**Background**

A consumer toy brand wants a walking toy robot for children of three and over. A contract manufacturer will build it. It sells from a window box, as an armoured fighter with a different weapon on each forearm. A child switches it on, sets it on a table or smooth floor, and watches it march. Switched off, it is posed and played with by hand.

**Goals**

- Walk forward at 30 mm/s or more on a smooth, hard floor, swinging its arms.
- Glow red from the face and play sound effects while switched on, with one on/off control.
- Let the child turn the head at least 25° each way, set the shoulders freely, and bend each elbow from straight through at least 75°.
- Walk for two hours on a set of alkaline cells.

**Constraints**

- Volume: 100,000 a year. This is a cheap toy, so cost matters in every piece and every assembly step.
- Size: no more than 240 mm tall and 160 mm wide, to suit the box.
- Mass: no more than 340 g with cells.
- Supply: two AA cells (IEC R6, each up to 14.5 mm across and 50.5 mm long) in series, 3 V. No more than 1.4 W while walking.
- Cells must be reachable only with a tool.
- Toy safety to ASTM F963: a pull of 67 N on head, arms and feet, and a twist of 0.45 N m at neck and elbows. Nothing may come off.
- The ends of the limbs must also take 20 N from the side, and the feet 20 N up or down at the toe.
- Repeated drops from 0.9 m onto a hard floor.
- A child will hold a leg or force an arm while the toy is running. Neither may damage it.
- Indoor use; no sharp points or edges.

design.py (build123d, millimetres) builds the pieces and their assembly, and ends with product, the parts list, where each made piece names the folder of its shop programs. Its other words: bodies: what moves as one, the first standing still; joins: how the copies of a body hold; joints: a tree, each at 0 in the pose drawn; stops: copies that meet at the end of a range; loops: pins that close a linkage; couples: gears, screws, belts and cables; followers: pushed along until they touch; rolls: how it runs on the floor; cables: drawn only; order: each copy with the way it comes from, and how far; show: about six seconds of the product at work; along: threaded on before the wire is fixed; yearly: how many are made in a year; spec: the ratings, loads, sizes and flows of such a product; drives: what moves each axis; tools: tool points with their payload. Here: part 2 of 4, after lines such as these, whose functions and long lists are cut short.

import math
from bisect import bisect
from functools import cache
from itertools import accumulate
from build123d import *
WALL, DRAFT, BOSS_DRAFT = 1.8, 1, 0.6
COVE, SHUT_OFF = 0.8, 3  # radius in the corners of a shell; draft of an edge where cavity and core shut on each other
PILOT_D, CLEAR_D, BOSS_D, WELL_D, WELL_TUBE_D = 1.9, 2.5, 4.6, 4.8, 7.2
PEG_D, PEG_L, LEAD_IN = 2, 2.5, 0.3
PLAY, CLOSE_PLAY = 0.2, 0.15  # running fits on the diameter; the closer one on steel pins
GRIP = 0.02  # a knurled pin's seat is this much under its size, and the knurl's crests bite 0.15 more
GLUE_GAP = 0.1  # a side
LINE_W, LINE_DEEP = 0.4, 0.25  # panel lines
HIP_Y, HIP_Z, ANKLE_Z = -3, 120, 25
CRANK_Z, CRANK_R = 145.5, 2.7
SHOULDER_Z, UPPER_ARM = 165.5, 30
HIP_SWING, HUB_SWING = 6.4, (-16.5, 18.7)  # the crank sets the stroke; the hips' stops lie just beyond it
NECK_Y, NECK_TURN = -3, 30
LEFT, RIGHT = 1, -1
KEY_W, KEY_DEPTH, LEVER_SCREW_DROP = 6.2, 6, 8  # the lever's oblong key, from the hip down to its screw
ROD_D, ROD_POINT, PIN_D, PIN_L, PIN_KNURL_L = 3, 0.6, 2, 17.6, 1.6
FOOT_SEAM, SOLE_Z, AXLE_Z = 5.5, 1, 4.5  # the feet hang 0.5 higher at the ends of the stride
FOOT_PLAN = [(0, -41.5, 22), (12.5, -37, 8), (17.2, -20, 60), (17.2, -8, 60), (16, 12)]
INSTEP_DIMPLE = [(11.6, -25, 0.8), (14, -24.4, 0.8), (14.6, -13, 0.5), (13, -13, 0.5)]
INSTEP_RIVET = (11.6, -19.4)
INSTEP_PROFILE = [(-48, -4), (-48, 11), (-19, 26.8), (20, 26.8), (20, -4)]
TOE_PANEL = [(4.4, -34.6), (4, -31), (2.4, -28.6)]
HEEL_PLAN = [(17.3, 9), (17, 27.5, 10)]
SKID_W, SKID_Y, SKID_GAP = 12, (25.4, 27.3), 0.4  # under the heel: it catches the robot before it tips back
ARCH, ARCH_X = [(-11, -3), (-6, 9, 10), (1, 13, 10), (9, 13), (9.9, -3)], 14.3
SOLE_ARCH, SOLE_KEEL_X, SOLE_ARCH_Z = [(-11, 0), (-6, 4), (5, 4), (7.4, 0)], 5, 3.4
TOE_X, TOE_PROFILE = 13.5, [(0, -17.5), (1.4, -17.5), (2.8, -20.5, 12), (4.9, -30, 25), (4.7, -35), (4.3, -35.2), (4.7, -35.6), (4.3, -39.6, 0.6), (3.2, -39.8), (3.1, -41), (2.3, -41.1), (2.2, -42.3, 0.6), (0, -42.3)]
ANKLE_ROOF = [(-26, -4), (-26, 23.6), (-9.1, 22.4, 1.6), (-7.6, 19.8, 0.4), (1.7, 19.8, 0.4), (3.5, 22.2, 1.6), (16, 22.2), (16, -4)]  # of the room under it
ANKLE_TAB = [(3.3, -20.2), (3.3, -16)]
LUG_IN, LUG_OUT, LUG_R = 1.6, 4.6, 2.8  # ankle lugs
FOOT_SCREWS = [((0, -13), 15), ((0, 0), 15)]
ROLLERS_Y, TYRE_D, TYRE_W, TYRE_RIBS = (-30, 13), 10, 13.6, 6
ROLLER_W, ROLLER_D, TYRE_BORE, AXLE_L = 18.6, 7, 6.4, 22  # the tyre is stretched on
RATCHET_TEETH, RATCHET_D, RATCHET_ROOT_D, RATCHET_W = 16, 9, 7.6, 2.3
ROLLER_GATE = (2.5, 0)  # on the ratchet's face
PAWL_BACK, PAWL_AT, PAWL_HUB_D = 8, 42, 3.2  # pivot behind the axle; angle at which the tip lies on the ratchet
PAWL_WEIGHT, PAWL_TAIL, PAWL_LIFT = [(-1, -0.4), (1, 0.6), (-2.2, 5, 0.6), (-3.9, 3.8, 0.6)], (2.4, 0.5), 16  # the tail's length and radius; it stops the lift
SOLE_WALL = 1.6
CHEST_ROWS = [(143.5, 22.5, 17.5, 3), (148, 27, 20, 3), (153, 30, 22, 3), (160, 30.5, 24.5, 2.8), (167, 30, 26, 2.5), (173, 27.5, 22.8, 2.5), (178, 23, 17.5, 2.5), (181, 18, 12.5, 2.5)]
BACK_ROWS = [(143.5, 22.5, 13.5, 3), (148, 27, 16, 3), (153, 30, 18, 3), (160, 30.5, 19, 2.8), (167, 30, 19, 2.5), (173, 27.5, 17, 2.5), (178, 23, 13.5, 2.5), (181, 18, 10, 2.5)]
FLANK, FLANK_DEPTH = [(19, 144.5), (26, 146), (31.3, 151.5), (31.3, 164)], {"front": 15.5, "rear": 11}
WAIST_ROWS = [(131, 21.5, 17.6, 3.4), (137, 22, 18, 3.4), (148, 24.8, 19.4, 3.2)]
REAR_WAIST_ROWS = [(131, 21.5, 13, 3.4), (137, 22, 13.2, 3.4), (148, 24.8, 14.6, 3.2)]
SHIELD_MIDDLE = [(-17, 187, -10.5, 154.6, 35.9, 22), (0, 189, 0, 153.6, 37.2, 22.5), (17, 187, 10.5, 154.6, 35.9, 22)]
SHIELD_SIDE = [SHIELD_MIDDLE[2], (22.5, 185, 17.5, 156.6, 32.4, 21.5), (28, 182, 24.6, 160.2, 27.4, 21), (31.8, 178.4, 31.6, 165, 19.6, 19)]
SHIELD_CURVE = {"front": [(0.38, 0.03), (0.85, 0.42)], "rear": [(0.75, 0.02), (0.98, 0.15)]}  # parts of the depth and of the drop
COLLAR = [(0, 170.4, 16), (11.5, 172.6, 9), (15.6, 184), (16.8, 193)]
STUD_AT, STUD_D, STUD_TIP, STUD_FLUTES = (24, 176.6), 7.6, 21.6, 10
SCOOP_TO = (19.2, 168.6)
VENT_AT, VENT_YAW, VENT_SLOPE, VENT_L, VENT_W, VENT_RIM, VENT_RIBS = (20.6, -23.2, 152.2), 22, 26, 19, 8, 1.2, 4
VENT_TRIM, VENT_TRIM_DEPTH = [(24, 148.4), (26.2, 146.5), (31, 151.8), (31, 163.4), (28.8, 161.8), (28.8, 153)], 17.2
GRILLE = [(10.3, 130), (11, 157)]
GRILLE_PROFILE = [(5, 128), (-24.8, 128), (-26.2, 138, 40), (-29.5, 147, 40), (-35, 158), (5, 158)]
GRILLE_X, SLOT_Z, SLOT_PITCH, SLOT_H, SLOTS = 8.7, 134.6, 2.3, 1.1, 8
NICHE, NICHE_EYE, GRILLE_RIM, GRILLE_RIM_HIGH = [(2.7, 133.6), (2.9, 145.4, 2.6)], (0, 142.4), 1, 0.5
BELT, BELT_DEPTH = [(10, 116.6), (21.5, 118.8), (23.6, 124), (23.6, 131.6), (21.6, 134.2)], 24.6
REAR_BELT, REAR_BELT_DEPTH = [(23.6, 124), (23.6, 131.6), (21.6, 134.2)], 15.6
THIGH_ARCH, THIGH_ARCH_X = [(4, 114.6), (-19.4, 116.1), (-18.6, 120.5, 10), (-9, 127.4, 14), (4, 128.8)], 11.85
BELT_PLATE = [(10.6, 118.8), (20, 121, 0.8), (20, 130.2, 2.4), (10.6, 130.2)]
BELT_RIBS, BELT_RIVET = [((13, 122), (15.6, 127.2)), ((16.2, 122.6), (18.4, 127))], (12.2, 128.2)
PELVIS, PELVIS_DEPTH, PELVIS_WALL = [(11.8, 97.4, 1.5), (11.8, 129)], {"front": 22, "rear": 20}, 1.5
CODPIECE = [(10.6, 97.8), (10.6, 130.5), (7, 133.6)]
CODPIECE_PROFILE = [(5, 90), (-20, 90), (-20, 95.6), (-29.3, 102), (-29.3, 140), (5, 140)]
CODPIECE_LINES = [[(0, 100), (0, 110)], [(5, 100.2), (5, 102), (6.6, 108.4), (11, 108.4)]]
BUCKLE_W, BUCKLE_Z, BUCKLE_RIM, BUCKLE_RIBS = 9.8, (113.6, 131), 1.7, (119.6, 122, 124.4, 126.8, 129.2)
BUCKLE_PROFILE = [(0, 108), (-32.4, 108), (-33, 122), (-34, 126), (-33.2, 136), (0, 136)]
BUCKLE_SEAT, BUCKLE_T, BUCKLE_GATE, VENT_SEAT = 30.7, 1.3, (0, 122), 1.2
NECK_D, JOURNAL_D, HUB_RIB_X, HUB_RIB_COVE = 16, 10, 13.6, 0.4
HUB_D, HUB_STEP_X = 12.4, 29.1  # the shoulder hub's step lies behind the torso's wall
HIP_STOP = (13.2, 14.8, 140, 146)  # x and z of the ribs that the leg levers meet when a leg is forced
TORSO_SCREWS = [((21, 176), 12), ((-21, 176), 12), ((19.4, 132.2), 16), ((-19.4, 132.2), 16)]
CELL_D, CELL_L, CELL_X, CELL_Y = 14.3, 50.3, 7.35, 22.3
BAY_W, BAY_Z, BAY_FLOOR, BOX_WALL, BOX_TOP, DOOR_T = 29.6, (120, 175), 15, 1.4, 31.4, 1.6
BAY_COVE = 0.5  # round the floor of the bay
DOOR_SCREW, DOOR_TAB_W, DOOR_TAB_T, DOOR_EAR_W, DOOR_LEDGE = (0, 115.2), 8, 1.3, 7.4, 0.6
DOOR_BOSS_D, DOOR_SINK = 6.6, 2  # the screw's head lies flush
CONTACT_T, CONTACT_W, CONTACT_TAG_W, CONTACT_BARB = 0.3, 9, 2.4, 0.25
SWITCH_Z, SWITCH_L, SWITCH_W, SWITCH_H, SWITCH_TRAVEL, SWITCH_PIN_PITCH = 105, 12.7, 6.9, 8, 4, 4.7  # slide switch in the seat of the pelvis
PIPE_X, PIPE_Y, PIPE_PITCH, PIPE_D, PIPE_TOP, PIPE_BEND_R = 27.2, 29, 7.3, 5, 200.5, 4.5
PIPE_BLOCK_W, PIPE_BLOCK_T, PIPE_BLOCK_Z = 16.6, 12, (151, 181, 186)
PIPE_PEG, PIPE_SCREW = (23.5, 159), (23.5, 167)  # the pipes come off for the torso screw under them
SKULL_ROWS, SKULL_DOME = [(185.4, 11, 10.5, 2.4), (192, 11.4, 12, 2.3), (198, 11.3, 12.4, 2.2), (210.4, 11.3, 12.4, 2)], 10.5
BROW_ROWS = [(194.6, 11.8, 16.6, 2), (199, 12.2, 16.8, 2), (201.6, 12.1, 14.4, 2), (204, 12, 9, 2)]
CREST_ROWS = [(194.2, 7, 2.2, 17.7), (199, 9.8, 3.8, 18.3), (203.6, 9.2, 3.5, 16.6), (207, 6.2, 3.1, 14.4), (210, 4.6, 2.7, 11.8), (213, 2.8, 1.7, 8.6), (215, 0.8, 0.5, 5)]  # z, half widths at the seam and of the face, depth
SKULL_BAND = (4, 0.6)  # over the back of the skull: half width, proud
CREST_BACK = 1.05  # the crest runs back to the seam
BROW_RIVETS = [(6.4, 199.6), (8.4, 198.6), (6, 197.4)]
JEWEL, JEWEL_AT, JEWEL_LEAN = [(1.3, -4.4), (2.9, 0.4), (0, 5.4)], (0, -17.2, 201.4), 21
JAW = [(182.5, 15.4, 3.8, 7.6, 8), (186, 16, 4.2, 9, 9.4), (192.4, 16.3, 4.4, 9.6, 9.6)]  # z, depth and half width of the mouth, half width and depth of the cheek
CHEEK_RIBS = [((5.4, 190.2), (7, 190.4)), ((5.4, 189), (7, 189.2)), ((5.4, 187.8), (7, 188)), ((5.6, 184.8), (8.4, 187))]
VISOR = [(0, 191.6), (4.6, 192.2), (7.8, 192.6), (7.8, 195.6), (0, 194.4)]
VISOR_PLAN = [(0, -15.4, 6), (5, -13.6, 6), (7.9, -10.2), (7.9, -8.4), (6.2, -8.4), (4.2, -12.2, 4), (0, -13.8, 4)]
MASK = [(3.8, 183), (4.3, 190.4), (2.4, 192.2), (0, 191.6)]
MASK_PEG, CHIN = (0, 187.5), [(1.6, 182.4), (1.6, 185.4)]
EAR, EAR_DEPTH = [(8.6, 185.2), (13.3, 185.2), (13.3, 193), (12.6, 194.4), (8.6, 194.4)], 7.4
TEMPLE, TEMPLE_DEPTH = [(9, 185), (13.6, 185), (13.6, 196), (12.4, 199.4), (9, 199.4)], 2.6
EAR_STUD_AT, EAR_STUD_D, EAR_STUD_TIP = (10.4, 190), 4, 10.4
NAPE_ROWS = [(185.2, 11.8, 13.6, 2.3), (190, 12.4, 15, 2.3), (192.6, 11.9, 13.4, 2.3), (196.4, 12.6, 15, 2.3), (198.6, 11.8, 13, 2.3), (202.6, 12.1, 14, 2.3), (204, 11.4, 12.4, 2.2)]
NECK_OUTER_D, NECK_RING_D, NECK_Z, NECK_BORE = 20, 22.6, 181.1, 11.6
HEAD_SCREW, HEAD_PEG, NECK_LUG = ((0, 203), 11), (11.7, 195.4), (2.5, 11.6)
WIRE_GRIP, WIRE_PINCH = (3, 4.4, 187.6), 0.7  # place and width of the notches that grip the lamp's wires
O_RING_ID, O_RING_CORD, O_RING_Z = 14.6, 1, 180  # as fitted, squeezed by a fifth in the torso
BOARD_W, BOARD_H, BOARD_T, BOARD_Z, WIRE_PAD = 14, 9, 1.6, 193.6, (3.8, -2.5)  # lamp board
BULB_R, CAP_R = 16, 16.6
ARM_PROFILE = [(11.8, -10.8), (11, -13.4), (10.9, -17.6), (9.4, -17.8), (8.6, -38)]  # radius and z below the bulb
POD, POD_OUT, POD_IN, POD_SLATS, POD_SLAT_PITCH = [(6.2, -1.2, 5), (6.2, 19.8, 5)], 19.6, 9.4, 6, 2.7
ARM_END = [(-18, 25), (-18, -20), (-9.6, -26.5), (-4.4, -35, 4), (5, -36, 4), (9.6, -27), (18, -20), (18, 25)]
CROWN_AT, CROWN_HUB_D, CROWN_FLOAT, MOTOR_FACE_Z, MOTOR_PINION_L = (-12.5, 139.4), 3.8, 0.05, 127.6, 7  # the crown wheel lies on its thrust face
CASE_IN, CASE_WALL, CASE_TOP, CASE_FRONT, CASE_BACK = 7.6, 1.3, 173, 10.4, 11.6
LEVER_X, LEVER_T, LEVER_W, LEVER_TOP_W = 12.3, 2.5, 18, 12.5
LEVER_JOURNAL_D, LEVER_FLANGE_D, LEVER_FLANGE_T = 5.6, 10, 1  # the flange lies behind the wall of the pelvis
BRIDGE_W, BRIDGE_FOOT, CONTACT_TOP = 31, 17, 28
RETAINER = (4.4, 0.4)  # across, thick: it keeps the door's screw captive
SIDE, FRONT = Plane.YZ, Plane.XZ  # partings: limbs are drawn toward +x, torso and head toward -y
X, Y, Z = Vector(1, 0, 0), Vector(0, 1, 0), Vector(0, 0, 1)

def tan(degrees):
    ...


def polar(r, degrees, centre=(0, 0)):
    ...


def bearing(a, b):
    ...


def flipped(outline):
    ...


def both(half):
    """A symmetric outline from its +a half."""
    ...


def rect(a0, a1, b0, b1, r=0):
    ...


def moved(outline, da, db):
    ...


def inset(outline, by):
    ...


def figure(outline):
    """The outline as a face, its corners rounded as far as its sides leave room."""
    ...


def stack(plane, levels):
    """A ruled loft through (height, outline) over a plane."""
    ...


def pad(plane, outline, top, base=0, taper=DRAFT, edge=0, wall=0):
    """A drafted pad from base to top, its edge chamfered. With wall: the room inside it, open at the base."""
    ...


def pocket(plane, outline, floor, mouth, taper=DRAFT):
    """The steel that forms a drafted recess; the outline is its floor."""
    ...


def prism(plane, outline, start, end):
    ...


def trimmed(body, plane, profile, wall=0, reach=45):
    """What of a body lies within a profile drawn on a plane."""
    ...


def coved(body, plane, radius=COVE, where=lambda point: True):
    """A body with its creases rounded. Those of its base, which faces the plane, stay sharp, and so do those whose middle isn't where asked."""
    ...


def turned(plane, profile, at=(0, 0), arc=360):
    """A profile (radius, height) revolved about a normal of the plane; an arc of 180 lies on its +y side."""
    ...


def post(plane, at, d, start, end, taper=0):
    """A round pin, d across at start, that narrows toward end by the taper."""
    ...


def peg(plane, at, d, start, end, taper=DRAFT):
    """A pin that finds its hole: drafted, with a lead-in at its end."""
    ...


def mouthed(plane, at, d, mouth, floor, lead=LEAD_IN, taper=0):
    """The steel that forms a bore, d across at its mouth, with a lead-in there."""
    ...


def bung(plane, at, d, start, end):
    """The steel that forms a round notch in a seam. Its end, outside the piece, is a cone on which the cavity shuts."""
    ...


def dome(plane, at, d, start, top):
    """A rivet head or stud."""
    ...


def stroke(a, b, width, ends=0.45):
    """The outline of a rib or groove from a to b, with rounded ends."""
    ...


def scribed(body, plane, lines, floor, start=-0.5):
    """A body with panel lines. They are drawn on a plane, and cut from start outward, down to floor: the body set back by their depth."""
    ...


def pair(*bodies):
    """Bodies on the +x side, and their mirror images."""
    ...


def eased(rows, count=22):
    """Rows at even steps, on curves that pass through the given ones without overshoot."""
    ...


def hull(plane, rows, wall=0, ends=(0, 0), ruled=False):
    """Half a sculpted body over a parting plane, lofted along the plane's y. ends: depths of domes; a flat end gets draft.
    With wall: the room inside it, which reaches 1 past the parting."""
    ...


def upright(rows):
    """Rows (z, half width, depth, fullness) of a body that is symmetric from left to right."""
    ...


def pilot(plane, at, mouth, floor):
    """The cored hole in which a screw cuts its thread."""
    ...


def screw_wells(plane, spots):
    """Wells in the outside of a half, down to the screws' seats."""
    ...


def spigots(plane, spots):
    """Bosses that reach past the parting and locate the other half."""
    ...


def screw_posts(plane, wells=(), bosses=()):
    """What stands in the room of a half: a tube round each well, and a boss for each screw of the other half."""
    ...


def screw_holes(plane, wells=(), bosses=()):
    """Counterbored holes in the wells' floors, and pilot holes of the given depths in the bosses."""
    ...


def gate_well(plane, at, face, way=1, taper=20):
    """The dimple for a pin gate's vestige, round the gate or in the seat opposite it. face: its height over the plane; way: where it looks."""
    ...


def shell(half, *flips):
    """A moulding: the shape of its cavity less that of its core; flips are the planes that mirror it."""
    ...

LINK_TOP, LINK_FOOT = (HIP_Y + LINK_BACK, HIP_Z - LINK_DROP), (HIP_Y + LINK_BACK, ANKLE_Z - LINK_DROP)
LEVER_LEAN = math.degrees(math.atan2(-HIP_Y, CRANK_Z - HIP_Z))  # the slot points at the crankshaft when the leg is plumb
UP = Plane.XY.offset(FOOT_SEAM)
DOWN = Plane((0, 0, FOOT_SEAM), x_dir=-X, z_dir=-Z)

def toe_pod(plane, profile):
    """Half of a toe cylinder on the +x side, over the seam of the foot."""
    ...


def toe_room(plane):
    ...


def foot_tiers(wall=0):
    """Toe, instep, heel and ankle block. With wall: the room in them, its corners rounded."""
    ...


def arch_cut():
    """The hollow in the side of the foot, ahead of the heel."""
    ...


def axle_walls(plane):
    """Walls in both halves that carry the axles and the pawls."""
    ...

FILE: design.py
def ankle_holes():
    """Cross holes: the lugs turn on the ankle pin, and the link pin is pressed in."""
    return [post(SIDE, at, d, -22, 22) for at, d in (((HIP_Y, ANKLE_Z), PIN_D + CLOSE_PLAY), (LINK_FOOT, PIN_D - GRIP))]


@cache
def foot_upper_half():
    lug = [(HIP_Y - LUG_R - 0.6, 20), (HIP_Y - LUG_R, ANKLE_Z + LUG_R, 2.5), (HIP_Y + LUG_R, ANKLE_Z + LUG_R, 2.5), (HIP_Y + LUG_R + 3, 20)]
    link_slot, roof = rect(-LUG_IN - 0.05, LUG_IN + 0.05, LINK_FOOT[0] - 3.8, LINK_FOOT[0] + 3.55), ANKLE_ROOF[-2][1] - FOOT_SEAM + 0.2
    with BuildPart() as outside:
        add(foot_tiers())
        add(trimmed(pad(UP, both(TOE_PANEL), 20, 8), SIDE, moved(INSTEP_PROFILE, 0, 0.35)))
        add(pad(UP, both(ANKLE_TAB), 25.6, 17))
        add(pair(pocket(UP, INSTEP_DIMPLE, 0, 20, 4) - prism(SIDE, [(-30, 0), (-30, 14), (-10, 18.6), (-10, 0)], 0, 20)), mode=Mode.SUBTRACT)
        add(pair(dome(UP, INSTEP_RIVET, 1.6, 10, 12.2)))
        add(pair(trimmed(pad(UP, rect(LUG_IN, LUG_OUT, -10, 6), 24, 14), SIDE, lug), toe_pod(UP, TOE_PROFILE)))
        add(pocket(UP, inset(link_slot, 0.1), roof - 0.1, 20), mode=Mode.SUBTRACT)
        add(spigots(UP, [at for at, _ in FOOT_SCREWS]))
    with BuildPart() as inside:
        add(foot_tiers(WALL))
        add([*pair(toe_room(UP)), pad(UP, rect(-12, 12, 5, 14), 8, -1)])
        add([*pair(pad(UP, rect(ARCH_X - WALL - 0.1, 24, -11, 11.4), 22, -2, -DRAFT)), *axle_walls(UP), *screw_posts(UP, bosses=FOOT_SCREWS)], mode=Mode.SUBTRACT)
        cheek = rect(LUG_IN - 0.1, LUG_IN + 1.5, LINK_FOOT[0] - 2.6, LINK_FOOT[0] + 7)
        add(pair(pad(UP, cheek, 25, LINK_FOOT[1] - FOOT_SEAM - 3, -DRAFT)), mode=Mode.SUBTRACT)
        add([*pair(arch_cut()), pad(UP, link_slot, roof, -1, BOSS_DRAFT), *screw_holes(UP, bosses=FOOT_SCREWS)])
    return outside.part, inside.part


def make_foot_upper():
    with BuildPart() as foot:
        add(shell(foot_upper_half()))
        add(ankle_holes(), mode=Mode.SUBTRACT)
    return foot.part


@cache
def sole_half():
    depth, spots = FOOT_SEAM - SOLE_Z, [at for at, _ in FOOT_SCREWS]
    notch = [(-11, 0), (-7, 3.8), (0, 4.4, 10), (9.4, 4.4), (9.6, 0)]
    waist = lambda wall: pair(pocket(DOWN, inset(rect(ARCH_X + 0.1, 24, -6.6, 9.4), -wall), -2, 6))
    bevel = [(SOLE_KEEL_X, -3), (SOLE_KEEL_X, SOLE_Z - 0.1), (ARCH_X + 1, SOLE_ARCH_Z + 0.6), (ARCH_X + 1, -3)]
    arch_under = lambda wall: pair(trimmed(prism(FRONT, moved(bevel, 0, wall), -20, 20), SIDE, inset(SOLE_ARCH, -wall)))
    with BuildPart() as outside:
        add([pad(DOWN, both(plan), depth, taper=3, edge=0.4) for plan in (FOOT_PLAN, HEEL_PLAN)])
        add(pad(DOWN, rect(-SKID_W / 2, SKID_W / 2, *SKID_Y, 0.6), FOOT_SEAM - AXLE_Z + TYRE_D / 2 - SKID_GAP, 3, 3))
        add(pair(toe_pod(DOWN, TOE_PROFILE)))
        add([*waist(0), *arch_under(0), *pair(prism(SIDE, notch, ARCH_X - 1, 20)), *screw_wells(DOWN, spots)], mode=Mode.SUBTRACT)
        add([pocket(DOWN, rect(-ROLLER_W / 2 - PLAY, ROLLER_W / 2 + PLAY, y - 5.2, y + 5.2), 1.5, 6) for y in ROLLERS_Y], mode=Mode.SUBTRACT)
    with BuildPart() as inside:
        add([pad(DOWN, both(plan), depth + WALL - SOLE_WALL, taper=3, wall=WALL) for plan in (FOOT_PLAN, [(16, 6), *HEEL_PLAN[1:]])])
        add(pair(toe_room(DOWN)))
        add([*waist(WALL + 0.6), *arch_under(SOLE_WALL), *axle_walls(DOWN), *screw_posts(DOWN, spots)], mode=Mode.SUBTRACT)
        add(screw_holes(DOWN, spots))
        r = PIN_D / 2 + PLAY / 4
        add([prism(SIDE, [(y - r, 7), (y - r, AXLE_Z - r, 1), (y + r, AXLE_Z - r, 1), (y + r, 7)], -AXLE_L / 2 - PLAY, AXLE_L / 2 + PLAY)
             for axle in ROLLERS_Y for y in (axle, axle + PAWL_BACK)])
    return outside.part, inside.part


def make_sole():
    return shell(sole_half())


def make_roller():
    """Axis along x; it turns forward under the pawl and locks backward."""
    pitch, end = 360 / RATCHET_TEETH, ROLLER_W / 2
    teeth = [p for k in range(RATCHET_TEETH) for p in (polar(RATCHET_D / 2, PAWL_AT + k * pitch + 2), polar(RATCHET_D / 2, PAWL_AT + k * pitch + 5), polar(RATCHET_ROOT_D / 2, PAWL_AT + (k + 1) * pitch + 2))]
    with BuildPart() as roller:
        add(turned(SIDE, [(0, -end), (2.4, -end), (2.5, -TYRE_W / 2), (ROLLER_D / 2 - 0.1, -TYRE_W / 2), (ROLLER_D / 2 + 0.05, end - 1), (0, end - 1)]))
        add(prism(SIDE, teeth, end - RATCHET_W, end))
        add([post(SIDE, (0, 0), PIN_D + PLAY, -end, end), gate_well(SIDE, ROLLER_GATE, end)], mode=Mode.SUBTRACT)
    return roller.part


def make_tyre():
    pitch, r = TYRE_W / TYRE_RIBS, TYRE_D / 2
    tread = [p for k in range(1, TYRE_RIBS) for x in [k * pitch - TYRE_W / 2] for p in ((r, x - 0.45), (r - 0.4, x - 0.2), (r - 0.4, x + 0.2), (r, x + 0.45))]
    with BuildPart() as tyre:
        add(turned(SIDE, [(TYRE_BORE / 2, -TYRE_W / 2), (r, -TYRE_W / 2, 0.4), *tread, (r, TYRE_W / 2, 0.4), (TYRE_BORE / 2, TYRE_W / 2)]))
    return tyre.part


def make_pawl():
    """About its pivot. The weight along it drops the blade on the ratchet; the tail meets the sole before it can fall over backward."""
    end, axle = ROLLER_W / 2, (-PAWL_BACK, 0)
    tip = polar(RATCHET_ROOT_D / 2 + 0.1, PAWL_AT + 1, axle)
    blade = [tip, polar(RATCHET_D / 2 + 0.3, PAWL_AT - 19, axle), (-1, -1), (1, 0.6), (-1.6, 3.2, 2), polar(RATCHET_D / 2 + 0.9, PAWL_AT + 1, axle)]
    stub, (tail, r) = AXLE_L / 2, PAWL_TAIL
    droop = PAWL_LIFT - math.degrees(math.asin((AXLE_Z - SOLE_Z - SOLE_WALL - r) / tail))
    with BuildPart() as pawl:
        add(turned(SIDE, [(0, -stub), (PIN_D / 2 - 0.05, -stub), (PIN_D / 2 - 0.05, -end), (PAWL_HUB_D / 2 - 0.2, -end), (PAWL_HUB_D / 2, end),
                          (PIN_D / 2 - 0.05, end), (PIN_D / 2 - 0.05, stub), (0, stub)]))
        add([prism(SIDE, outline, end - RATCHET_W + 0.2, end) for outline in (blade, stroke((0, 0), polar(tail, droop), 2 * r))])
        add(stack(SIDE, [(1 - end, inset(PAWL_WEIGHT, 0.2)), (end, PAWL_WEIGHT)]))
    return pawl.part


# ---------------------------------------------------------------- torso (the rear is drawn like a front, then mirrored)
BELT_ROOM = both([(21.8, 126), (21.8, 130.8), (20.6, 132.3)])
PIPE_SEAT = PIPE_Y - PIPE_BLOCK_T / 2
CONTACT_FACES = (BAY_Z[0] + CONTACT_T / 2, BAY_Z[1] - 0.4)
CELL_SPRING_FITTED = CONTACT_FACES[1] - CONTACT_FACES[0] - CELL_L


def shield(rear, wall=0):
    """The breastplate, or the hump of the back: three facets, open round the neck."""
    def rib(x_top, z_top, x_lip, z_lip, front, back):
        depth, z_top, z_lip = (back if rear else front) - 1.6 * wall, z_top - 1.1 * wall, z_lip + wall
        squeeze = 1 - wall / SHIELD_SIDE[-1][0]
        at = lambda d, drop: Vector((x_top + (x_lip - x_top) * drop) * squeeze - x_top * d * depth / 1500, bool(wall) - d * (depth + bool(wall)), z_top + (z_lip - z_top) * drop)
        under = 1 + 1 / (z_top - z_lip)
        curve = Edge.make_bezier(at(0, 0), *(at(*pole) for pole in SHIELD_CURVE["rear" if rear else "front"]), at(1, 1))
        return Wire([curve, *Wire.make_polygon([at(1, 1), at(0.98, under), at(0, 2 * under - 1), at(0, 0)], close=False).edges()])

    collar = pocket(FRONT, inset(both(COLLAR), -wall), -2, 40, 2 * DRAFT)
    with BuildPart() as plate:
        add(Solid.make_loft([rib(*row) for row in SHIELD_MIDDLE]))
        add(pair(Solid.make_loft([rib(*row) for row in SHIELD_SIDE])))
        add(collar, mode=Mode.SUBTRACT)
    return coved(plate.part, FRONT, wall / 3, lambda point: collar.distance_to(point) < 0.01) if wall else plate.part


def vent_face(side=LEFT):
    x, y, z = VENT_AT
    return Plane(Pos(side * x, y, z) * Rot(0, 0, side * VENT_YAW) * FRONT.location * Rot(0, 0, side * VENT_SLOPE))


def vent_outline(grow=0):
    return inset(rect(-VENT_L / 2, VENT_L / 2, -VENT_W / 2, VENT_W / 2, VENT_W / 2 - 0.2), -grow)


def vent_housing(wall=0):
    """A duct that runs straight back from the slanted face of the vent."""
    with BuildPart() as duct:
        with BuildSketch(Plane(Pos(0, 1.6 * wall, 0) * vent_face().location)):
            add(figure(vent_outline(VENT_RIM - wall)))
        with BuildSketch(Plane(Pos(0, 12, 0) * vent_face().location)):
            add(figure(vent_outline(VENT_RIM + 0.4 - wall)))
        loft(ruled=True)
    return duct.part


def chest_stud():
    r = STUD_D / 2
    with BuildPart() as stud:
        add(turned(FRONT, [(0, 6), (r + 0.3, 6), (r, STUD_TIP - 3.2), (r - 0.3, STUD_TIP - 3.1), (r - 1.1, STUD_TIP), (r - 1.9, STUD_TIP), (r - 2, STUD_TIP - 0.6),
                           (1.5, STUD_TIP - 0.6), (1.4, STUD_TIP + 0.8, 1.2), (0, STUD_TIP + 0.8)], STUD_AT))
        with Locations(FRONT.location * Pos(*STUD_AT, STUD_TIP - 2.9)):
            with PolarLocations(r - 0.4, STUD_FLUTES):
                Box(1.8, 0.5, 4, align=(Align.CENTER, Align.CENTER, Align.MIN), mode=Mode.SUBTRACT)
    return stud.part


def stud_scoop():
    """The groove in the shield under a stud."""
    start, tip = Vector(STUD_AT[0], -STUD_TIP + 1.6, STUD_AT[1] - 0.6), Vector(SCOOP_TO[0], -27, SCOOP_TO[1])
    length = (tip - start).length
    return turned(Plane(start, z_dir=tip - start), [(0, -1), (3.1, -1), (2.6, 0.6 * length, 12), (0.6, length + 1), (0, length + 1)])


def buckle_outline(grow=0):
    low, high = BUCKLE_Z
    return inset(both([(BUCKLE_W / 2, low, 3), (BUCKLE_W / 2, high, 4.4)]), -grow)


def grille_slots():
    slots = []
    for k in range(SLOTS):
        z = SLOT_Z + k * SLOT_PITCH
        inner = NICHE[0][0] + 1.4 if z < NICHE[1][1] + 1 else 0.6
        slots.append(pocket(FRONT, rect(inner, GRILLE_X, z, z + SLOT_H), 22, 36, DRAFT / 2))
    return pair(*slots)


def torso_openings(rear):
    """The neck's hole, the shoulders' bearings, the slots of the leg levers or of the link rod, and the arches over the thighs."""
    r, shift = (NECK_D + PLAY) / 2, -NECK_Y if rear else NECK_Y
    neck = post(Plane.XY, (0, shift), 2 * r, 176, 183)
    neck += post(Plane.XY, (0, shift), NECK_D + 3.8, 176, NECK_Z - WALL - 0.3)  # room for the flange
    if not rear:
        neck += prism(Plane.XY, both([(r - 0.01, shift), (r + (1 - shift) * tan(SHUT_OFF), 1)]), 176, 183)
    neck = trimmed(neck, SIDE, [(20, 175), (-20, 175), (-20, 180.5), (20, 183.3)])  # the cavity shuts on its sloping top
    (y, z), r = (-LINK_TOP[0], LINK_TOP[1]) if rear else (HIP_Y, HIP_Z), ((ROD_D if rear else LEVER_JOURNAL_D) + PLAY) / 2
    mouth, end = (r + (1 - y) * tan(SHUT_OFF), r * (1 - tan(SHUT_OFF))) if rear else (r + 0.05, r)
    rod = prism(SIDE, [(1, z - mouth), (y - r, z - end, end - 0.1), (y - r, z + end, end - 0.1), (1, z + mouth)], 9, PELVIS[0][0] + 1)
    rod = trimmed(rod, Plane.XY, [(8, 2), (8, -10), (PELVIS[0][0] + 0.2, -10), (PELVIS[0][0] + 0.9, 2)], reach=130)
    wall = THIGH_ARCH_X - 0.4 * rear
    steel = lambda x, foot, out: [(x, foot), (x + foot - 110, 110), (out, 110), (out, 132), (x, 132)]  # it falls away from the wall under the belt
    foot = 114 if rear else BELT[0][1] - 0.2  # the wall is flat where the leg lever sweeps
    arch = stack(FRONT, [(-1, steel(wall, foot, 27)), (22, steel(wall + 23 * tan(BOSS_DRAFT), foot + 1.5, 25))])
    arch = trimmed(arch, SIDE, [(4, 116.5), (BOX_WALL - BAY_FLOOR, 117.5), (BOX_WALL - BAY_FLOOR, 127.8), (4, 128.8)] if rear else THIGH_ARCH)
    seats = [bung(SIDE, (0, SHOULDER_Z), JOURNAL_D + PLAY, 27, 32.2), post(SIDE, (0, SHOULDER_Z), HUB_D + 0.4 + PLAY, HUB_RIB_X - 0.5, HUB_STEP_X + PLAY)]
    return [neck, *pair(rod, arch, *seats)]


def lever_outline():
    """Of a leg lever, about the hip with its slot upright."""
    return both([(KEY_W / 2 + 1, -LEVER_SCREW_DROP - KEY_W / 2 - 1, 3.6), (LEVER_W / 2, 3, 20), (LEVER_TOP_W / 2, math.hypot(HIP_Y, CRANK_Z - HIP_Z) + CRANK_R + 5.4, 5)])


def torso_rib(x0, x1, z0, z1, tip=-2):
    return pad(FRONT, rect(x0, x1, z0, z1), 40, tip, -DRAFT / 2)


def hub_rib(above=9):
    return torso_rib(HUB_RIB_X, HUB_RIB_X + 1.1, SHOULDER_Z - 10, SHOULDER_Z + above)


def shield_room():
    """The room behind the breastplate, rounded at the roots of the shoulder hubs' ribs."""
    ribs = pair(hub_rib(above=20))  # they run up into the collar's wall
    root = lambda point: point.Y < -5 and point.Z < SHOULDER_Z + 6.5 and min(rib.distance_to(point) for rib in ribs) < 0.01
    return coved(shield(False, WALL).cut(*ribs), FRONT, HUB_RIB_COVE, root)


def torso_ribs(rear):
    """Inner bearings of the shoulder hubs, guides and stops of the leg levers, the seat of the gear case, and the stops of the neck."""
    seat = torso_rib(CASE_IN, CASE_IN + 1.1, CRANK_Z - 6 if rear else CASE_TOP - 2.4, CASE_TOP + 2, (CASE_BACK if rear else CASE_FRONT) + 0.1)  # the leads run inside the rear pair
    forced = Pos(0, HIP_Y, HIP_Z) * Rot((-HIP_SWING if rear else HIP_SWING) - LEVER_LEAN, 0, 0) * prism(SIDE, lever_outline(), 10, 20)
    stop = torso_rib(*HIP_STOP, 6) - (forced.mirror(FRONT) if rear else forced)
    reach = polar(math.hypot(*NECK_LUG), bearing((0, 0), NECK_LUG) - NECK_TURN)[0]
    if rear:
        own = pad(FRONT, rect(reach + 0.02, reach + WALL, NECK_Z - 4.4, NECK_Z), 20, 4.4, -BOSS_DRAFT)
    else:
        own = torso_rib(CASE_OUT + 0.4, PELVIS[0][0] - 0.3, MOTOR_FACE_Z + 0.7, 131.4)  # stiffens the wall that holds the leg lever's flange
    return pair(own, hub_rib(), torso_rib(LEVER_X + LEVER_T + 0.4, 17.6, 129.6, 133), torso_rib(PELVIS[0][0] - 1.4, PELVIS[0][0] - 0.2, 122, 131), seat, stop)

@cache
def torso_front_half():
    belt_face = FRONT.offset(BELT_DEPTH)
    cod_face = -CODPIECE_PROFILE[3][0]
    rims = [inset(both(NICHE), -GRILLE_RIM), rect(-GRILLE_RIM / 2, GRILLE_RIM / 2, NICHE[1][1], 154), *(rect(s * (GRILLE_X + 0.2), s * (GRILLE_X + 0.2 + GRILLE_RIM), 133, 154) for s in (1, -1))]
    grille = lambda wall=0: trimmed(pad(FRONT, inset(both(GRILLE), -0.3 * wall), 40, taper=DRAFT / 2, wall=wall), SIDE, GRILLE_PROFILE, 1.2 * wall)
    codpiece = lambda wall=0: trimmed(pad(FRONT, both(CODPIECE), cod_face, 18, 2 * DRAFT, 1, wall), SIDE, CODPIECE_PROFILE, wall)
    with BuildPart() as outside:
        add(shield(rear=False))
        add(pair(stud_scoop()), mode=Mode.SUBTRACT)
        add(hull(FRONT, upright(CHEST_ROWS)))
        add(pad(FRONT, both(FLANK), FLANK_DEPTH["front"]))
        add(hull(FRONT, upright(WAIST_ROWS)))
        add(pair(chest_stud()))
        add(pair(vent_housing(), pad(FRONT, VENT_TRIM, VENT_TRIM_DEPTH, 12, edge=0.3), pad(FRONT, rect(9.6, 12.6, 145, 154.6), 25.2, 16)))
        add(pair(pocket(vent_face(), vent_outline(-0.6), -VENT_SEAT, 0.4, 28), gate_well(vent_face(), (0, 0), -VENT_SEAT, taper=VENT_YAW + 6)), mode=Mode.SUBTRACT)
        add([grille(), *(trimmed(pad(FRONT, rim, 36, 24, DRAFT / 4), SIDE, moved(GRILLE_PROFILE, -GRILLE_RIM_HIGH, 0)) for rim in rims)])
        add(pad(FRONT, both(BELT), BELT_DEPTH, edge=1.8))
        add(pad(FRONT, both(PELVIS), PELVIS_DEPTH["front"], taper=DRAFT / 2, edge=0.8))
        add(scribed(codpiece(), FRONT, [*CODPIECE_LINES, flipped(CODPIECE_LINES[1])], codpiece(LINE_DEEP), PELVIS_DEPTH["front"] + 0.4))
        add(trimmed(pad(FRONT, buckle_outline(BUCKLE_RIM + 0.5), 35, 27, 3), SIDE, BUCKLE_PROFILE))
        add(pair(pad(belt_face, BELT_PLATE, 0.4, -0.3, 10)))
        add(pair(*(pad(belt_face, stroke(*rib, 1.6), 0.9, 0.2, 25) for rib in BELT_RIBS), dome(belt_face, BELT_RIVET, 1.7, 0.2, 1)))
        add([pocket(FRONT, buckle_outline(), BUCKLE_SEAT, 36, 4), gate_well(FRONT, BUCKLE_GATE, BUCKLE_SEAT)], mode=Mode.SUBTRACT)
        add(grille_slots(), mode=Mode.SUBTRACT)
        add(pocket(FRONT, both(NICHE), 0, 34, DRAFT / 4) - prism(SIDE, inset(GRILLE_PROFILE, 1), -5, 5), mode=Mode.SUBTRACT)
        add(dome(FRONT, NICHE_EYE, 4.4, 25.5, 28.2))
        add(spigots(FRONT, [at for at, _ in TORSO_SCREWS]))
    with BuildPart() as inside:
        add(shield_room())
        add(hull(FRONT, upright([(140, *CHEST_ROWS[0][1:]), *CHEST_ROWS[1:]]), WALL))
        add(pair(stud_scoop().moved(Pos(0, WALL, 0))), mode=Mode.SUBTRACT)  # the wall follows the scoops
        add(coved(pad(FRONT, both(FLANK), FLANK_DEPTH["front"], wall=WALL), FRONT))
        add(hull(FRONT, upright([(127, *WAIST_ROWS[0][1:]), *WAIST_ROWS[1:]]), WALL - 0.2))
        add([coved(grille(WALL), FRONT), *pair(coved(vent_housing(WALL), FRONT), post(FRONT, STUD_AT, 3.8, 4, STUD_TIP - 2.6, DRAFT))])
        add(coved(pad(FRONT, BELT_ROOM, BELT_DEPTH - WALL, -1), FRONT))
        add(pair(coved(pad(FRONT, [(THIGH_ARCH_X, 119), (20, 120.5), (21.7, 124.5), (21.7, 128.5), (THIGH_ARCH_X, 128.5)], BELT_DEPTH - WALL, -1, DRAFT / 2), FRONT)))
        add(pad(FRONT, both([PELVIS[0], (PELVIS[0][0], 133)]), PELVIS_DEPTH["front"] + 1.6, taper=DRAFT / 2, edge=2.4, wall=PELVIS_WALL))
        add(coved(trimmed(pad(FRONT, both(CODPIECE), cod_face + 1, 18, 2 * DRAFT, wall=PELVIS_WALL), SIDE, CODPIECE_PROFILE, PELVIS_WALL), FRONT))
        add(coved(pad(FRONT, buckle_outline(0.2), BUCKLE_SEAT - 1.4, 25), FRONT))
        add([*torso_ribs(rear=False), *screw_posts(FRONT, bosses=TORSO_SCREWS)], mode=Mode.SUBTRACT)
        add([*torso_openings(rear=False), *screw_holes(FRONT, bosses=TORSO_SCREWS)])
    return outside.part, inside.part


def make_torso_front():
    return shell(torso_front_half())


def bay_outline(grow=0):
    return inset(rect(-BAY_W / 2, BAY_W / 2, *BAY_Z, 0.6), -grow)


def door_ear(grow=0):
    return inset(both([(DOOR_EAR_W / 2, DOOR_SCREW[1] - DOOR_EAR_W / 2, 3), (DOOR_EAR_W / 2, BAY_Z[0] + 2)]), -grow)


@cache
def torso_rear_half():
    wells, (low, high), ledge = [at for at, _ in TORSO_SCREWS], BAY_Z, BOX_TOP - DOOR_T
    floor_back, switch_back = BAY_FLOOR - BOX_WALL, PELVIS_DEPTH["rear"] - PELVIS_WALL
    with BuildPart() as outside:
        add(shield(rear=True))
        add(hull(FRONT, upright(BACK_ROWS)))
        add(pad(FRONT, both(FLANK), FLANK_DEPTH["rear"], edge=2))
        add(hull(FRONT, upright(REAR_WAIST_ROWS)))
        add([pad(FRONT, both(REAR_BELT), REAR_BELT_DEPTH, edge=1.8), *(post(FRONT, at, WELL_TUBE_D + 0.2, 0, REAR_BELT_DEPTH - 2, DRAFT) for at in wells[2:])])
        add(pad(FRONT, both(PELVIS), PELVIS_DEPTH["rear"], taper=DRAFT / 2, edge=0.8))
        add(pad(FRONT, bay_outline(BOX_WALL + 1), BOX_TOP, 6, edge=0.3))
        add(pad(FRONT, door_ear(BOX_WALL + 0.3), BOX_TOP, PELVIS_DEPTH["rear"] - 2))
        add(pad(FRONT, rect(-DOOR_TAB_W / 2 - 1.8, DOOR_TAB_W / 2 + 1.8, high, high + 4.4, 0.6), BOX_TOP, 8))
        add(pad(FRONT, rect(18, 29, 155, 171, 2), PIPE_SEAT, 10, 2 * DRAFT))
        add([mouthed(FRONT, PIPE_PEG, PEG_D + PLAY, PIPE_SEAT, PIPE_SEAT - PEG_L - 1), pilot(FRONT, PIPE_SCREW, PIPE_SEAT + 0.5, PIPE_SEAT - 7)], mode=Mode.SUBTRACT)
        bay = pocket(FRONT, bay_outline(), BAY_FLOOR, BOX_TOP + 1, DRAFT / 2)
        add(coved(bay, FRONT.reverse(), BAY_COVE), mode=Mode.SUBTRACT)
        add([pocket(FRONT, outline, ledge, BOX_TOP + 1) for outline in (bay_outline(DOOR_LEDGE + 0.1), door_ear(0.1))], mode=Mode.SUBTRACT)
        seat = ledge - DOOR_SINK
        add([post(FRONT, DOOR_SCREW, DOOR_BOSS_D + 0.4, seat, ledge + 0.5), post(FRONT, DOOR_SCREW, RETAINER[0] + 0.3, seat - RETAINER[1] - 0.1, ledge), pilot(FRONT, DOOR_SCREW, seat, seat - 7.5)], mode=Mode.SUBTRACT)
        grip, side = CONTACT_W / 2 - 0.6, BAY_W / 2 + 0.5
        lips = [rect(CELL_X + grip, side, low - 0.5, low + 1), rect(grip - CELL_X, CELL_X - grip, low - 0.5, low + 1)]
        outer, middle = (pad(FRONT, lip, ledge, BAY_FLOOR - 0.5, DRAFT / 2) for lip in lips)  # they hold the terminals
        add([*pair(outer), middle])
        add([*pair(pocket(FRONT, rect(CELL_X - CONTACT_W / 2, CELL_X + CONTACT_W / 2, low - 0.15, low + 0.28), BAY_FLOOR, BOX_TOP + 1, DRAFT / 2),
                   prism(FRONT, rect(CELL_X - CONTACT_TAG_W / 2 - 0.3, CELL_X + CONTACT_TAG_W / 2 + 0.3, low - 0.15, low + 0.9), floor_back - 0.5, BAY_FLOOR + 0.1)),
             pocket(FRONT, rect(-BRIDGE_W / 2, BRIDGE_W / 2, high - 0.53, high - 0.1), BRIDGE_FOOT, BOX_TOP + 1, DRAFT / 2)], mode=Mode.SUBTRACT)
        add(pocket(FRONT, rect(-SWITCH_TRAVEL - 0.5, SWITCH_TRAVEL + 0.5, SWITCH_Z - 2, SWITCH_Z + 2), switch_back - 0.3, 22), mode=Mode.SUBTRACT)
        add(screw_wells(FRONT, wells), mode=Mode.SUBTRACT)
    with BuildPart() as inside:
        add(shield(True, WALL))
        add(hull(FRONT, upright([(140, *BACK_ROWS[0][1:]), *BACK_ROWS[1:]]), WALL))
        add(pad(FRONT, both(FLANK), FLANK_DEPTH["rear"], edge=2, wall=WALL))
        add(hull(FRONT, upright([(127, *REAR_WAIST_ROWS[0][1:]), *REAR_WAIST_ROWS[1:]]), WALL - 0.2))
        add(pad(FRONT, BELT_ROOM, floor_back, -1, edge=1))
        add(coved(pad(FRONT, both([(*PELVIS[0][:2], PELVIS_WALL + COVE + 0.3), (PELVIS[0][0], 133)]), PELVIS_DEPTH["rear"], taper=DRAFT / 2, wall=PELVIS_WALL), FRONT))
        add(pad(FRONT, rect(-BAY_W / 2, BAY_W / 2, 131, high + 0.3), floor_back, -1))
        add(coved(pad(FRONT, rect(19.6, 27.4, 157, 169, 1.4), PIPE_SEAT - WALL, -1, DRAFT), FRONT))
        add(pocket(FRONT, bay_outline(BOX_WALL), floor_back, BOX_TOP), mode=Mode.SUBTRACT)
        add([post(FRONT, PIPE_PEG, PEG_D + 2.2, PIPE_SEAT - PEG_L - 2, PIPE_SEAT, -DRAFT), post(FRONT, PIPE_SCREW, BOSS_D, PIPE_SEAT - 8.2, PIPE_SEAT, -DRAFT)], mode=Mode.SUBTRACT)
        cradle = pocket(FRONT, rect(-SWITCH_L / 2 - 1.3, SWITCH_L / 2 + 1.3, 98, SWITCH_Z + SWITCH_W / 2 + 1.3), switch_back - 3, switch_back + 1)
        add([cradle, *torso_ribs(rear=True), *screw_posts(FRONT, wells)], mode=Mode.SUBTRACT)
        add(prism(FRONT, inset(rect(-SWITCH_L / 2, SWITCH_L / 2, SWITCH_Z - SWITCH_W / 2, SWITCH_Z + SWITCH_W / 2), -0.15), switch_back - 4, switch_back))
        add(pad(FRONT, rect(-DOOR_TAB_W / 2 - 0.4, DOOR_TAB_W / 2 + 0.4, high - 0.4, high + 3), ledge + 0.1, 6, DRAFT / 2))  # forms the slot for the door's tab and its gate
        lean = (ledge - 6) * tan(SHUT_OFF)
        add(pad(FRONT, inset(rect(-DOOR_TAB_W / 2 - 0.3, DOOR_TAB_W / 2 + 0.3, high - 0.3, high + 0.3), -lean), ledge + 0.1, 6, SHUT_OFF))  # and shuts on the steel of the bay
        add([*torso_openings(rear=True), *screw_holes(FRONT, wells)])
    return outside.part, inside.part


def make_torso_rear():
    return shell(torso_rear_half(), FRONT)


def make_battery_door():
    """Drawn on the plane of its inner face, with x across and y up."""
    high = BAY_Z[1]
    with BuildPart() as door:
        with BuildSketch():
            add([figure(bay_outline(DOOR_LEDGE)), figure(door_ear())])
        extrude(amount=DOOR_T)
        add(prism(Plane.XY, rect(-DOOR_TAB_W / 2, DOOR_TAB_W / 2, high - 1.2, high + 2.2), -DOOR_TAB_T, 0))
        add(post(Plane.XY, DOOR_SCREW, DOOR_BOSS_D, 0, -DOOR_SINK))
        add([pad(Plane.XY, stroke((-6, z), (6, z), 1.2), DOOR_T + 0.4, DOOR_T - 0.2, 20) for z in range(126, 135, 3)])  # finger grip
        with Locations((*DOOR_SCREW, DOOR_T)):
            CounterBoreHole(CLEAR_D / 2, WELL_D / 2, DOOR_SINK)
    return door.part


def make_chest_vent():
    """Drawn on the slanted face of its housing."""
    pitch = (VENT_W - 1.4) / VENT_RIBS
    with BuildPart() as vent:
        add(pocket(Plane.XY, vent_outline(-0.6 - GLUE_GAP), -VENT_SEAT, -0.2, 28))
        for k in range(VENT_RIBS):
            y = (k - (VENT_RIBS - 1) / 2) * pitch
            half = VENT_L / 2 - VENT_W / 2 + math.sqrt((VENT_W / 2 - 0.9) ** 2 - y * y)
            add(pad(Plane.XY, stroke((0.6 - half, y), (half - 0.6, y), pitch - 0.2), 0.5, -0.3, 25))
    return vent.part


def make_buckle():
    """Drawn on its seat, with x across and y up."""
    with BuildPart() as buckle:
        add(prism(Plane.XY, buckle_outline(-GLUE_GAP), 0, BUCKLE_T))
        rib = [(-1.2, -0.2), (-0.2, 1.5, 0.5), (1.2, -0.2)]
        add([prism(SIDE, moved(rib, z, BUCKLE_T), -BUCKLE_W, BUCKLE_W) & prism(Plane.XY, buckle_outline(-0.5), 0, BUCKLE_T + 2) for z in BUCKLE_RIBS])
    return buckle.part


def pipe_cores():
    """The hollow of the block and of its pipes, open below."""
    low, _, top = PIPE_BLOCK_Z
    room = pad(Plane.XY, rect(-PIPE_BLOCK_W / 2, PIPE_BLOCK_W / 2, -PIPE_BLOCK_T / 2, PIPE_BLOCK_T / 2), top - 1, low, DRAFT, wall=WALL)
    return [room, *(post(Plane.XY, (x, 0), 2.4, top - 4, PIPE_TOP - 5, DRAFT / 2) for x in (-PIPE_PITCH / 2, PIPE_PITCH / 2))]


def pipe_block():
    """Parted through the pipes at y = 0; their mouths turn to the back."""
    (low, shoulder, top), half, bend = PIPE_BLOCK_Z, PIPE_BLOCK_W / 2, PIPE_TOP - PIPE_D / 2 - PIPE_BEND_R
    with BuildPart() as block:
        for plane in (FRONT, Plane((0, 0, 0), x_dir=X, z_dir=Y)):
            up = plane.y_dir.Z
            add(pad(plane, both([(half, up * low), (half, up * shoulder)]), PIPE_BLOCK_T / 2, edge=0.4))
            add(trimmed(pad(plane, both([(half - 0.2, up * (shoulder - 1)), (half - 1, up * top)]), PIPE_BLOCK_T / 2), SIDE, both([(PIPE_BLOCK_T / 2 - 0.3, shoulder - 2), (PIPE_BLOCK_T / 2 - 0.3, shoulder), (PIPE_D / 2 + 1, top + 0.2)])))
        for x in (-PIPE_PITCH / 2, PIPE_PITCH / 2):
            with BuildLine() as path:
                Line((x, 0, top - 1), (x, 0, bend))
                ThreePointArc((x, 0, bend), (x, *polar(PIPE_BEND_R, 135, (PIPE_BEND_R, bend))), (x, PIPE_BEND_R, bend + PIPE_BEND_R))
                Line((x, PIPE_BEND_R, bend + PIPE_BEND_R), (x, PIPE_BEND_R + 1.5, bend + PIPE_BEND_R))
            with BuildSketch(Plane.XY.offset(top - 1)):
                with Locations((x, 0)):
                    Circle(PIPE_D / 2)
            sweep(path=path.line)
            add(post(FRONT, (x, bend + PIPE_BEND_R), 2.8, -PIPE_BEND_R - 2, -PIPE_BEND_R + 1.5, DRAFT), mode=Mode.SUBTRACT)
        peg_at, screw_at = moved([PIPE_PEG, PIPE_SCREW], -PIPE_X, 0)
        add(peg(FRONT, peg_at, PEG_D, PIPE_BLOCK_T / 2 - 0.5, PIPE_BLOCK_T / 2 + PEG_L))
        add([post(FRONT, screw_at, CLEAR_D, 0, PIPE_BLOCK_T), post(FRONT, screw_at, WELL_D, 0, -PIPE_BLOCK_T, -BOSS_DRAFT)], mode=Mode.SUBTRACT)  # the screw goes in through the back wall
    return block.part


def make_pipes():
    return shell((pipe_block(), pipe_cores()))


# ---------------------------------------------------------------- head
NECK = Plane((0, 0, 0), x_dir=-X, z_dir=Z)


def neck():
    """Flange under the torso's top, journal with the groove of its friction ring, collar and throat."""
    r, flange, root = NECK_D / 2, NECK_Z - WALL - 0.5, O_RING_ID / 2
    groove = [(r, O_RING_Z - 0.7), (root, O_RING_Z - 0.65), (root, O_RING_Z + 0.65), (r, O_RING_Z + 0.7)]
    return turned(NECK, [(0, flange - 1.5), (r + 1.6, flange - 1.2), (r + 1.6, flange - 0.1), (r, flange), *groove, (r, NECK_Z), (NECK_RING_D / 2, NECK_Z + 0.12), (NECK_RING_D / 2 - 0.3, NECK_Z + 1.1),
                         (NECK_OUTER_D / 2, NECK_Z + 1.3), (NECK_OUTER_D / 2, 187), (0, 187)], arc=180)


def head_room():
    with BuildPart() as room:
        add(hull(FRONT, upright(SKULL_ROWS), WALL, (0, SKULL_DOME)))
        add(turned(Plane.XY, [(0, 177 - NECK_BORE / 4), (NECK_BORE / 2, 177), (NECK_BORE / 2, NECK_Z + 1), (NECK_OUTER_D / 2 - WALL, NECK_Z + 3), (NECK_OUTER_D / 2 - WALL, 188.5), (0, 188.5)]))
    return room.part


def board_ribs(*heights, tip=-2, taper=BOSS_DRAFT):
    """Ribs that bear on the lamp board's ends, at the given heights from its middle."""
    return pair(*(pad(FRONT, rect(BOARD_W / 2 - 1, 13, BOARD_Z + z - 0.55, BOARD_Z + z + 0.55), 20, tip, -taper) for z in heights))


def jaw(wall=0):
    levels = []
    for (z, depth, mouth, cheek, back), lift, lean in zip(JAW, (wall, 0, 2.4 * wall), (-DRAFT, 0, DRAFT)):
        half = [(cheek + 1 - wall, bool(wall)), (cheek - wall, wall / 2 - back), (mouth - wall / 2, wall - depth)]
        levels.append(Wire.make_polygon([(x, y, z + lift + y * tan(lean)) for x, y in both(half)]))
    return Solid.make_loft(levels, ruled=True)


def crest(rows, wall=0):
    """The helmet's fin: a ridged face between two flanks."""
    def rib(z, root, face, depth):
        root, face, depth, lean = root - 1.2 * wall, face - 0.8 * wall, depth - 1.3 * wall, tan(DRAFT) * (z - 204) / 8
        half = [(root, bool(wall)), (0.85 * root + 0.15 * face, -0.45 * depth), (face, face / 3 - depth), (0, -depth)]
        return Wire.make_polygon([(x, y, z + y * lean) for x, y in both(half)])
    return Solid.make_loft([rib(*row) for row in eased(rows, 10)])


def mask_face():
    """The plane of the mouth, with x across and y as the height."""
    return FRONT.offset(JAW[0][1])


@cache
def head_front_half():
    (at, _), r = HEAD_SCREW, EAR_STUD_D / 2
    jewel = Plane(Pos(*JEWEL_AT) * Rot(-JEWEL_LEAN, 0, 0) * FRONT.location)
    with BuildPart() as outside:
        add(hull(FRONT, upright(SKULL_ROWS), ends=(0, SKULL_DOME)))
        add(hull(FRONT, upright(BROW_ROWS)))
        add(crest(CREST_ROWS))
        add([neck(), jaw()])
        add(pair(*(dome(Plane((12.2 * math.sqrt(1 - (y / 16.8) ** 2), -y, z), z_dir=(1, -0.06 * y, 0)), (0, 0), 1.5, -0.8, 0.2) for y, z in BROW_RIVETS)))
        add(stack(jewel, [(-1.4, inset(both(JEWEL), -0.3)), (1.2, [(0.55 * a, 0.8 * b) for a, b in both(JEWEL)])]))
        add(pocket(jewel, stroke(JEWEL[1], *flipped([JEWEL[1]]), 0.1, 0), 0.8, 1.4, 35), mode=Mode.SUBTRACT)
        add(pair(pad(FRONT, EAR, EAR_DEPTH, taper=2, edge=0.6), pad(FRONT, TEMPLE, TEMPLE_DEPTH, taper=2, edge=0.4)))
        add(pair(turned(FRONT, [(0, 6), (r + 0.1, 6), (r, EAR_STUD_TIP - 1), (r - 0.5, EAR_STUD_TIP), (r - 0.9, EAR_STUD_TIP), (r - 1, EAR_STUD_TIP - 0.4), (0.5, EAR_STUD_TIP - 0.4), (0.4, EAR_STUD_TIP + 0.2), (0, EAR_STUD_TIP + 0.2)], EAR_STUD_AT)))
        add(pair(*(pad(FRONT, stroke(*rib, 0.6, 0), 16, 9, DRAFT / 2) & jaw().moved(Location((0.02, -0.7, 0))) for rib in CHEEK_RIBS)))
        add(pocket(FRONT, both(VISOR), 7, 20, DRAFT / 2), mode=Mode.SUBTRACT)
        add(pocket(FRONT, inset(both(MASK), -GLUE_GAP), JAW[0][1], 20, 3), mode=Mode.SUBTRACT)
        add(post(FRONT, MASK_PEG, PEG_D + 2 * GLUE_GAP, 12, 20), mode=Mode.SUBTRACT)
        add(spigots(FRONT, [at]))
    with BuildPart() as inside:
        add(head_room())
        add(jaw(WALL + 0.4))
        add(hull(FRONT, upright([(195, 10.4, 15.4, 2), *BROW_ROWS[1:]]), WALL))
        add(crest([(197, *CREST_ROWS[1][1:]), *CREST_ROWS[2:-2], (211.6, 3.7, 2.2, 10)], WALL))
        add(pair(pad(FRONT, rect(6, 11.6, 186.9, 192.4), EAR_DEPTH - WALL, -1)))
        add([*board_ribs(-BOARD_H / 2 - 0.3, 0, BOARD_H / 2 + 0.3), *screw_posts(FRONT, bosses=[HEAD_SCREW])], mode=Mode.SUBTRACT)
        add(board_ribs(0, tip=5, taper=SHUT_OFF), mode=Mode.SUBTRACT)  # the middle ribs flare where the visor's slot cuts them
        add(prism(FRONT, inset(rect(-BOARD_W / 2, BOARD_W / 2, BOARD_Z - BOARD_H / 2, BOARD_Z + BOARD_H / 2), -0.15), -3, BOARD_T + 0.15))
        add([*screw_holes(FRONT, bosses=[HEAD_SCREW]), *pair(post(FRONT, HEAD_PEG, 1.4 + PLAY, -1, 1.6))])
    return outside.part, inside.part


def make_head_front():
    return shell(head_front_half())


@cache
def head_rear_half():
    (at, _), (x, depth, z), (half, proud) = HEAD_SCREW, WIRE_GRIP, SKULL_BAND
    skull = hull(FRONT, upright(SKULL_ROWS), ends=(0, SKULL_DOME))
    with BuildPart() as outside:
        add([skull, skull.moved(Pos(0, -proud, proud)) & pad(FRONT, rect(-half, half, NAPE_ROWS[-1][0] - 1, 215), 20, CREST_BACK - 0.2)])
        add(hull(FRONT, upright(NAPE_ROWS), ruled=True))
        add(pad(FRONT, both([(half, z) for z, half, *_ in eased(CREST_ROWS, 10)[4:]]), CREST_BACK))
        add(pad(FRONT, rect(-NECK_LUG[0], NECK_LUG[0], NECK_Z - WALL - 1.65, NECK_Z - WALL - 0.65), NECK_LUG[1], NECK_D / 2, 0))
        add([neck(), *pair(pad(FRONT, TEMPLE, TEMPLE_DEPTH, taper=2, edge=0.4))])
        add(pair(peg(FRONT, HEAD_PEG, 1.4, 0.5, -1.4)))
        add(screw_wells(FRONT, [at]), mode=Mode.SUBTRACT)
    with BuildPart() as inside:
        add(head_room())
        add([*board_ribs(-3, 3), *screw_posts(FRONT, [at])], mode=Mode.SUBTRACT)
        add(pad(FRONT, rect(-10, 10, z - 0.55, z + 0.55), 20, depth - 1.4, -BOSS_DRAFT), mode=Mode.SUBTRACT)  # its notches grip the lamp's wires
        add([*screw_holes(FRONT, [at]), *pair(pad(FRONT, rect(x - WIRE_PINCH / 2, x + WIRE_PINCH / 2, z - 1.2, z + 1.2), depth + 0.6, 1, 0))])
    return outside.part, inside.part


def make_head_rear():
    return shell(head_rear_half(), FRONT)


def make_visor():
    with BuildPart() as visor:
        add(trimmed(pocket(FRONT, inset(both(VISOR), GLUE_GAP), 7, 20, DRAFT / 2), Plane.XY, both(VISOR_PLAN), reach=200))
    return visor.part


def make_face_mask():
    """Drawn on its seat, with x across and y up."""
    with BuildPart() as mask:
        add(pad(Plane.XY, both(MASK), 1.7, edge=0.5))
        add(pad(Plane.XY, both([(a, max(b, MASK[0][1] + 0.1)) for a, b in CHIN]), 2.7, 1, 8))
        add([pad(Plane.XY, stroke((x, 187), (x, 189), 0.6, 0), 2, 1.5, 15) for x in (-0.7, 0.7)])
        add([pad(Plane.XY, stroke((-1.4, z), (1.4, z), 0.5, 0), 2, 1.5, 15) for z in (186.3, 189.7)])
        add([pad(Plane.XY, stroke((x, 190.6), (x, 190.8), 0.6, 0), 2, 1.5, 15) for x in (-1.5, -0.5, 0.5, 1.5)])
        add(peg(Plane.XY, MASK_PEG, PEG_D, 0.5, -PEG_L))
    return mask.part


def make_lamp_board():
    with BuildPart() as board:
        with BuildSketch():
            RectangleRounded(BOARD_W, BOARD_H, 0.5)
        extrude(amount=BOARD_T)
    return board.part


# ---------------------------------------------------------------- arms
ELBOW = (0, -UPPER_ARM)


def arm_body(wall=0):
    """Bulb, cuff and tube as one revolved shape."""
    r = BULB_R - wall
    below = [(a - wall, z + wall / 2 * (k == 0)) for k, (a, z) in enumerate(ARM_PROFILE) if not (wall and k == 2)]
    with BuildPart() as body:
        with BuildSketch(Plane.XZ):
            with BuildLine():
                ThreePointArc((0, r), (r, 0), below[0])
                Polyline(*below, (0, below[-1][1]), (0, r))
            make_face()
        revolve(axis=Axis.Z)
    return body.part


def arm_end(wall=0):
    return pad(SIDE, ARM_END, 22, wall=wall)


def pod_end(wall=0):
    """The rounded inner end of a shoulder pod."""
    (half, low, _), (_, top, r) = POD
    return hull(SIDE, [(low + 6, -half, half, POD_IN, 2.6), (top - 8, -half, half, POD_IN, 2.6), (top, -half, half, POD_IN - 0.6, 2.6)], wall, (0, r + 0.6))
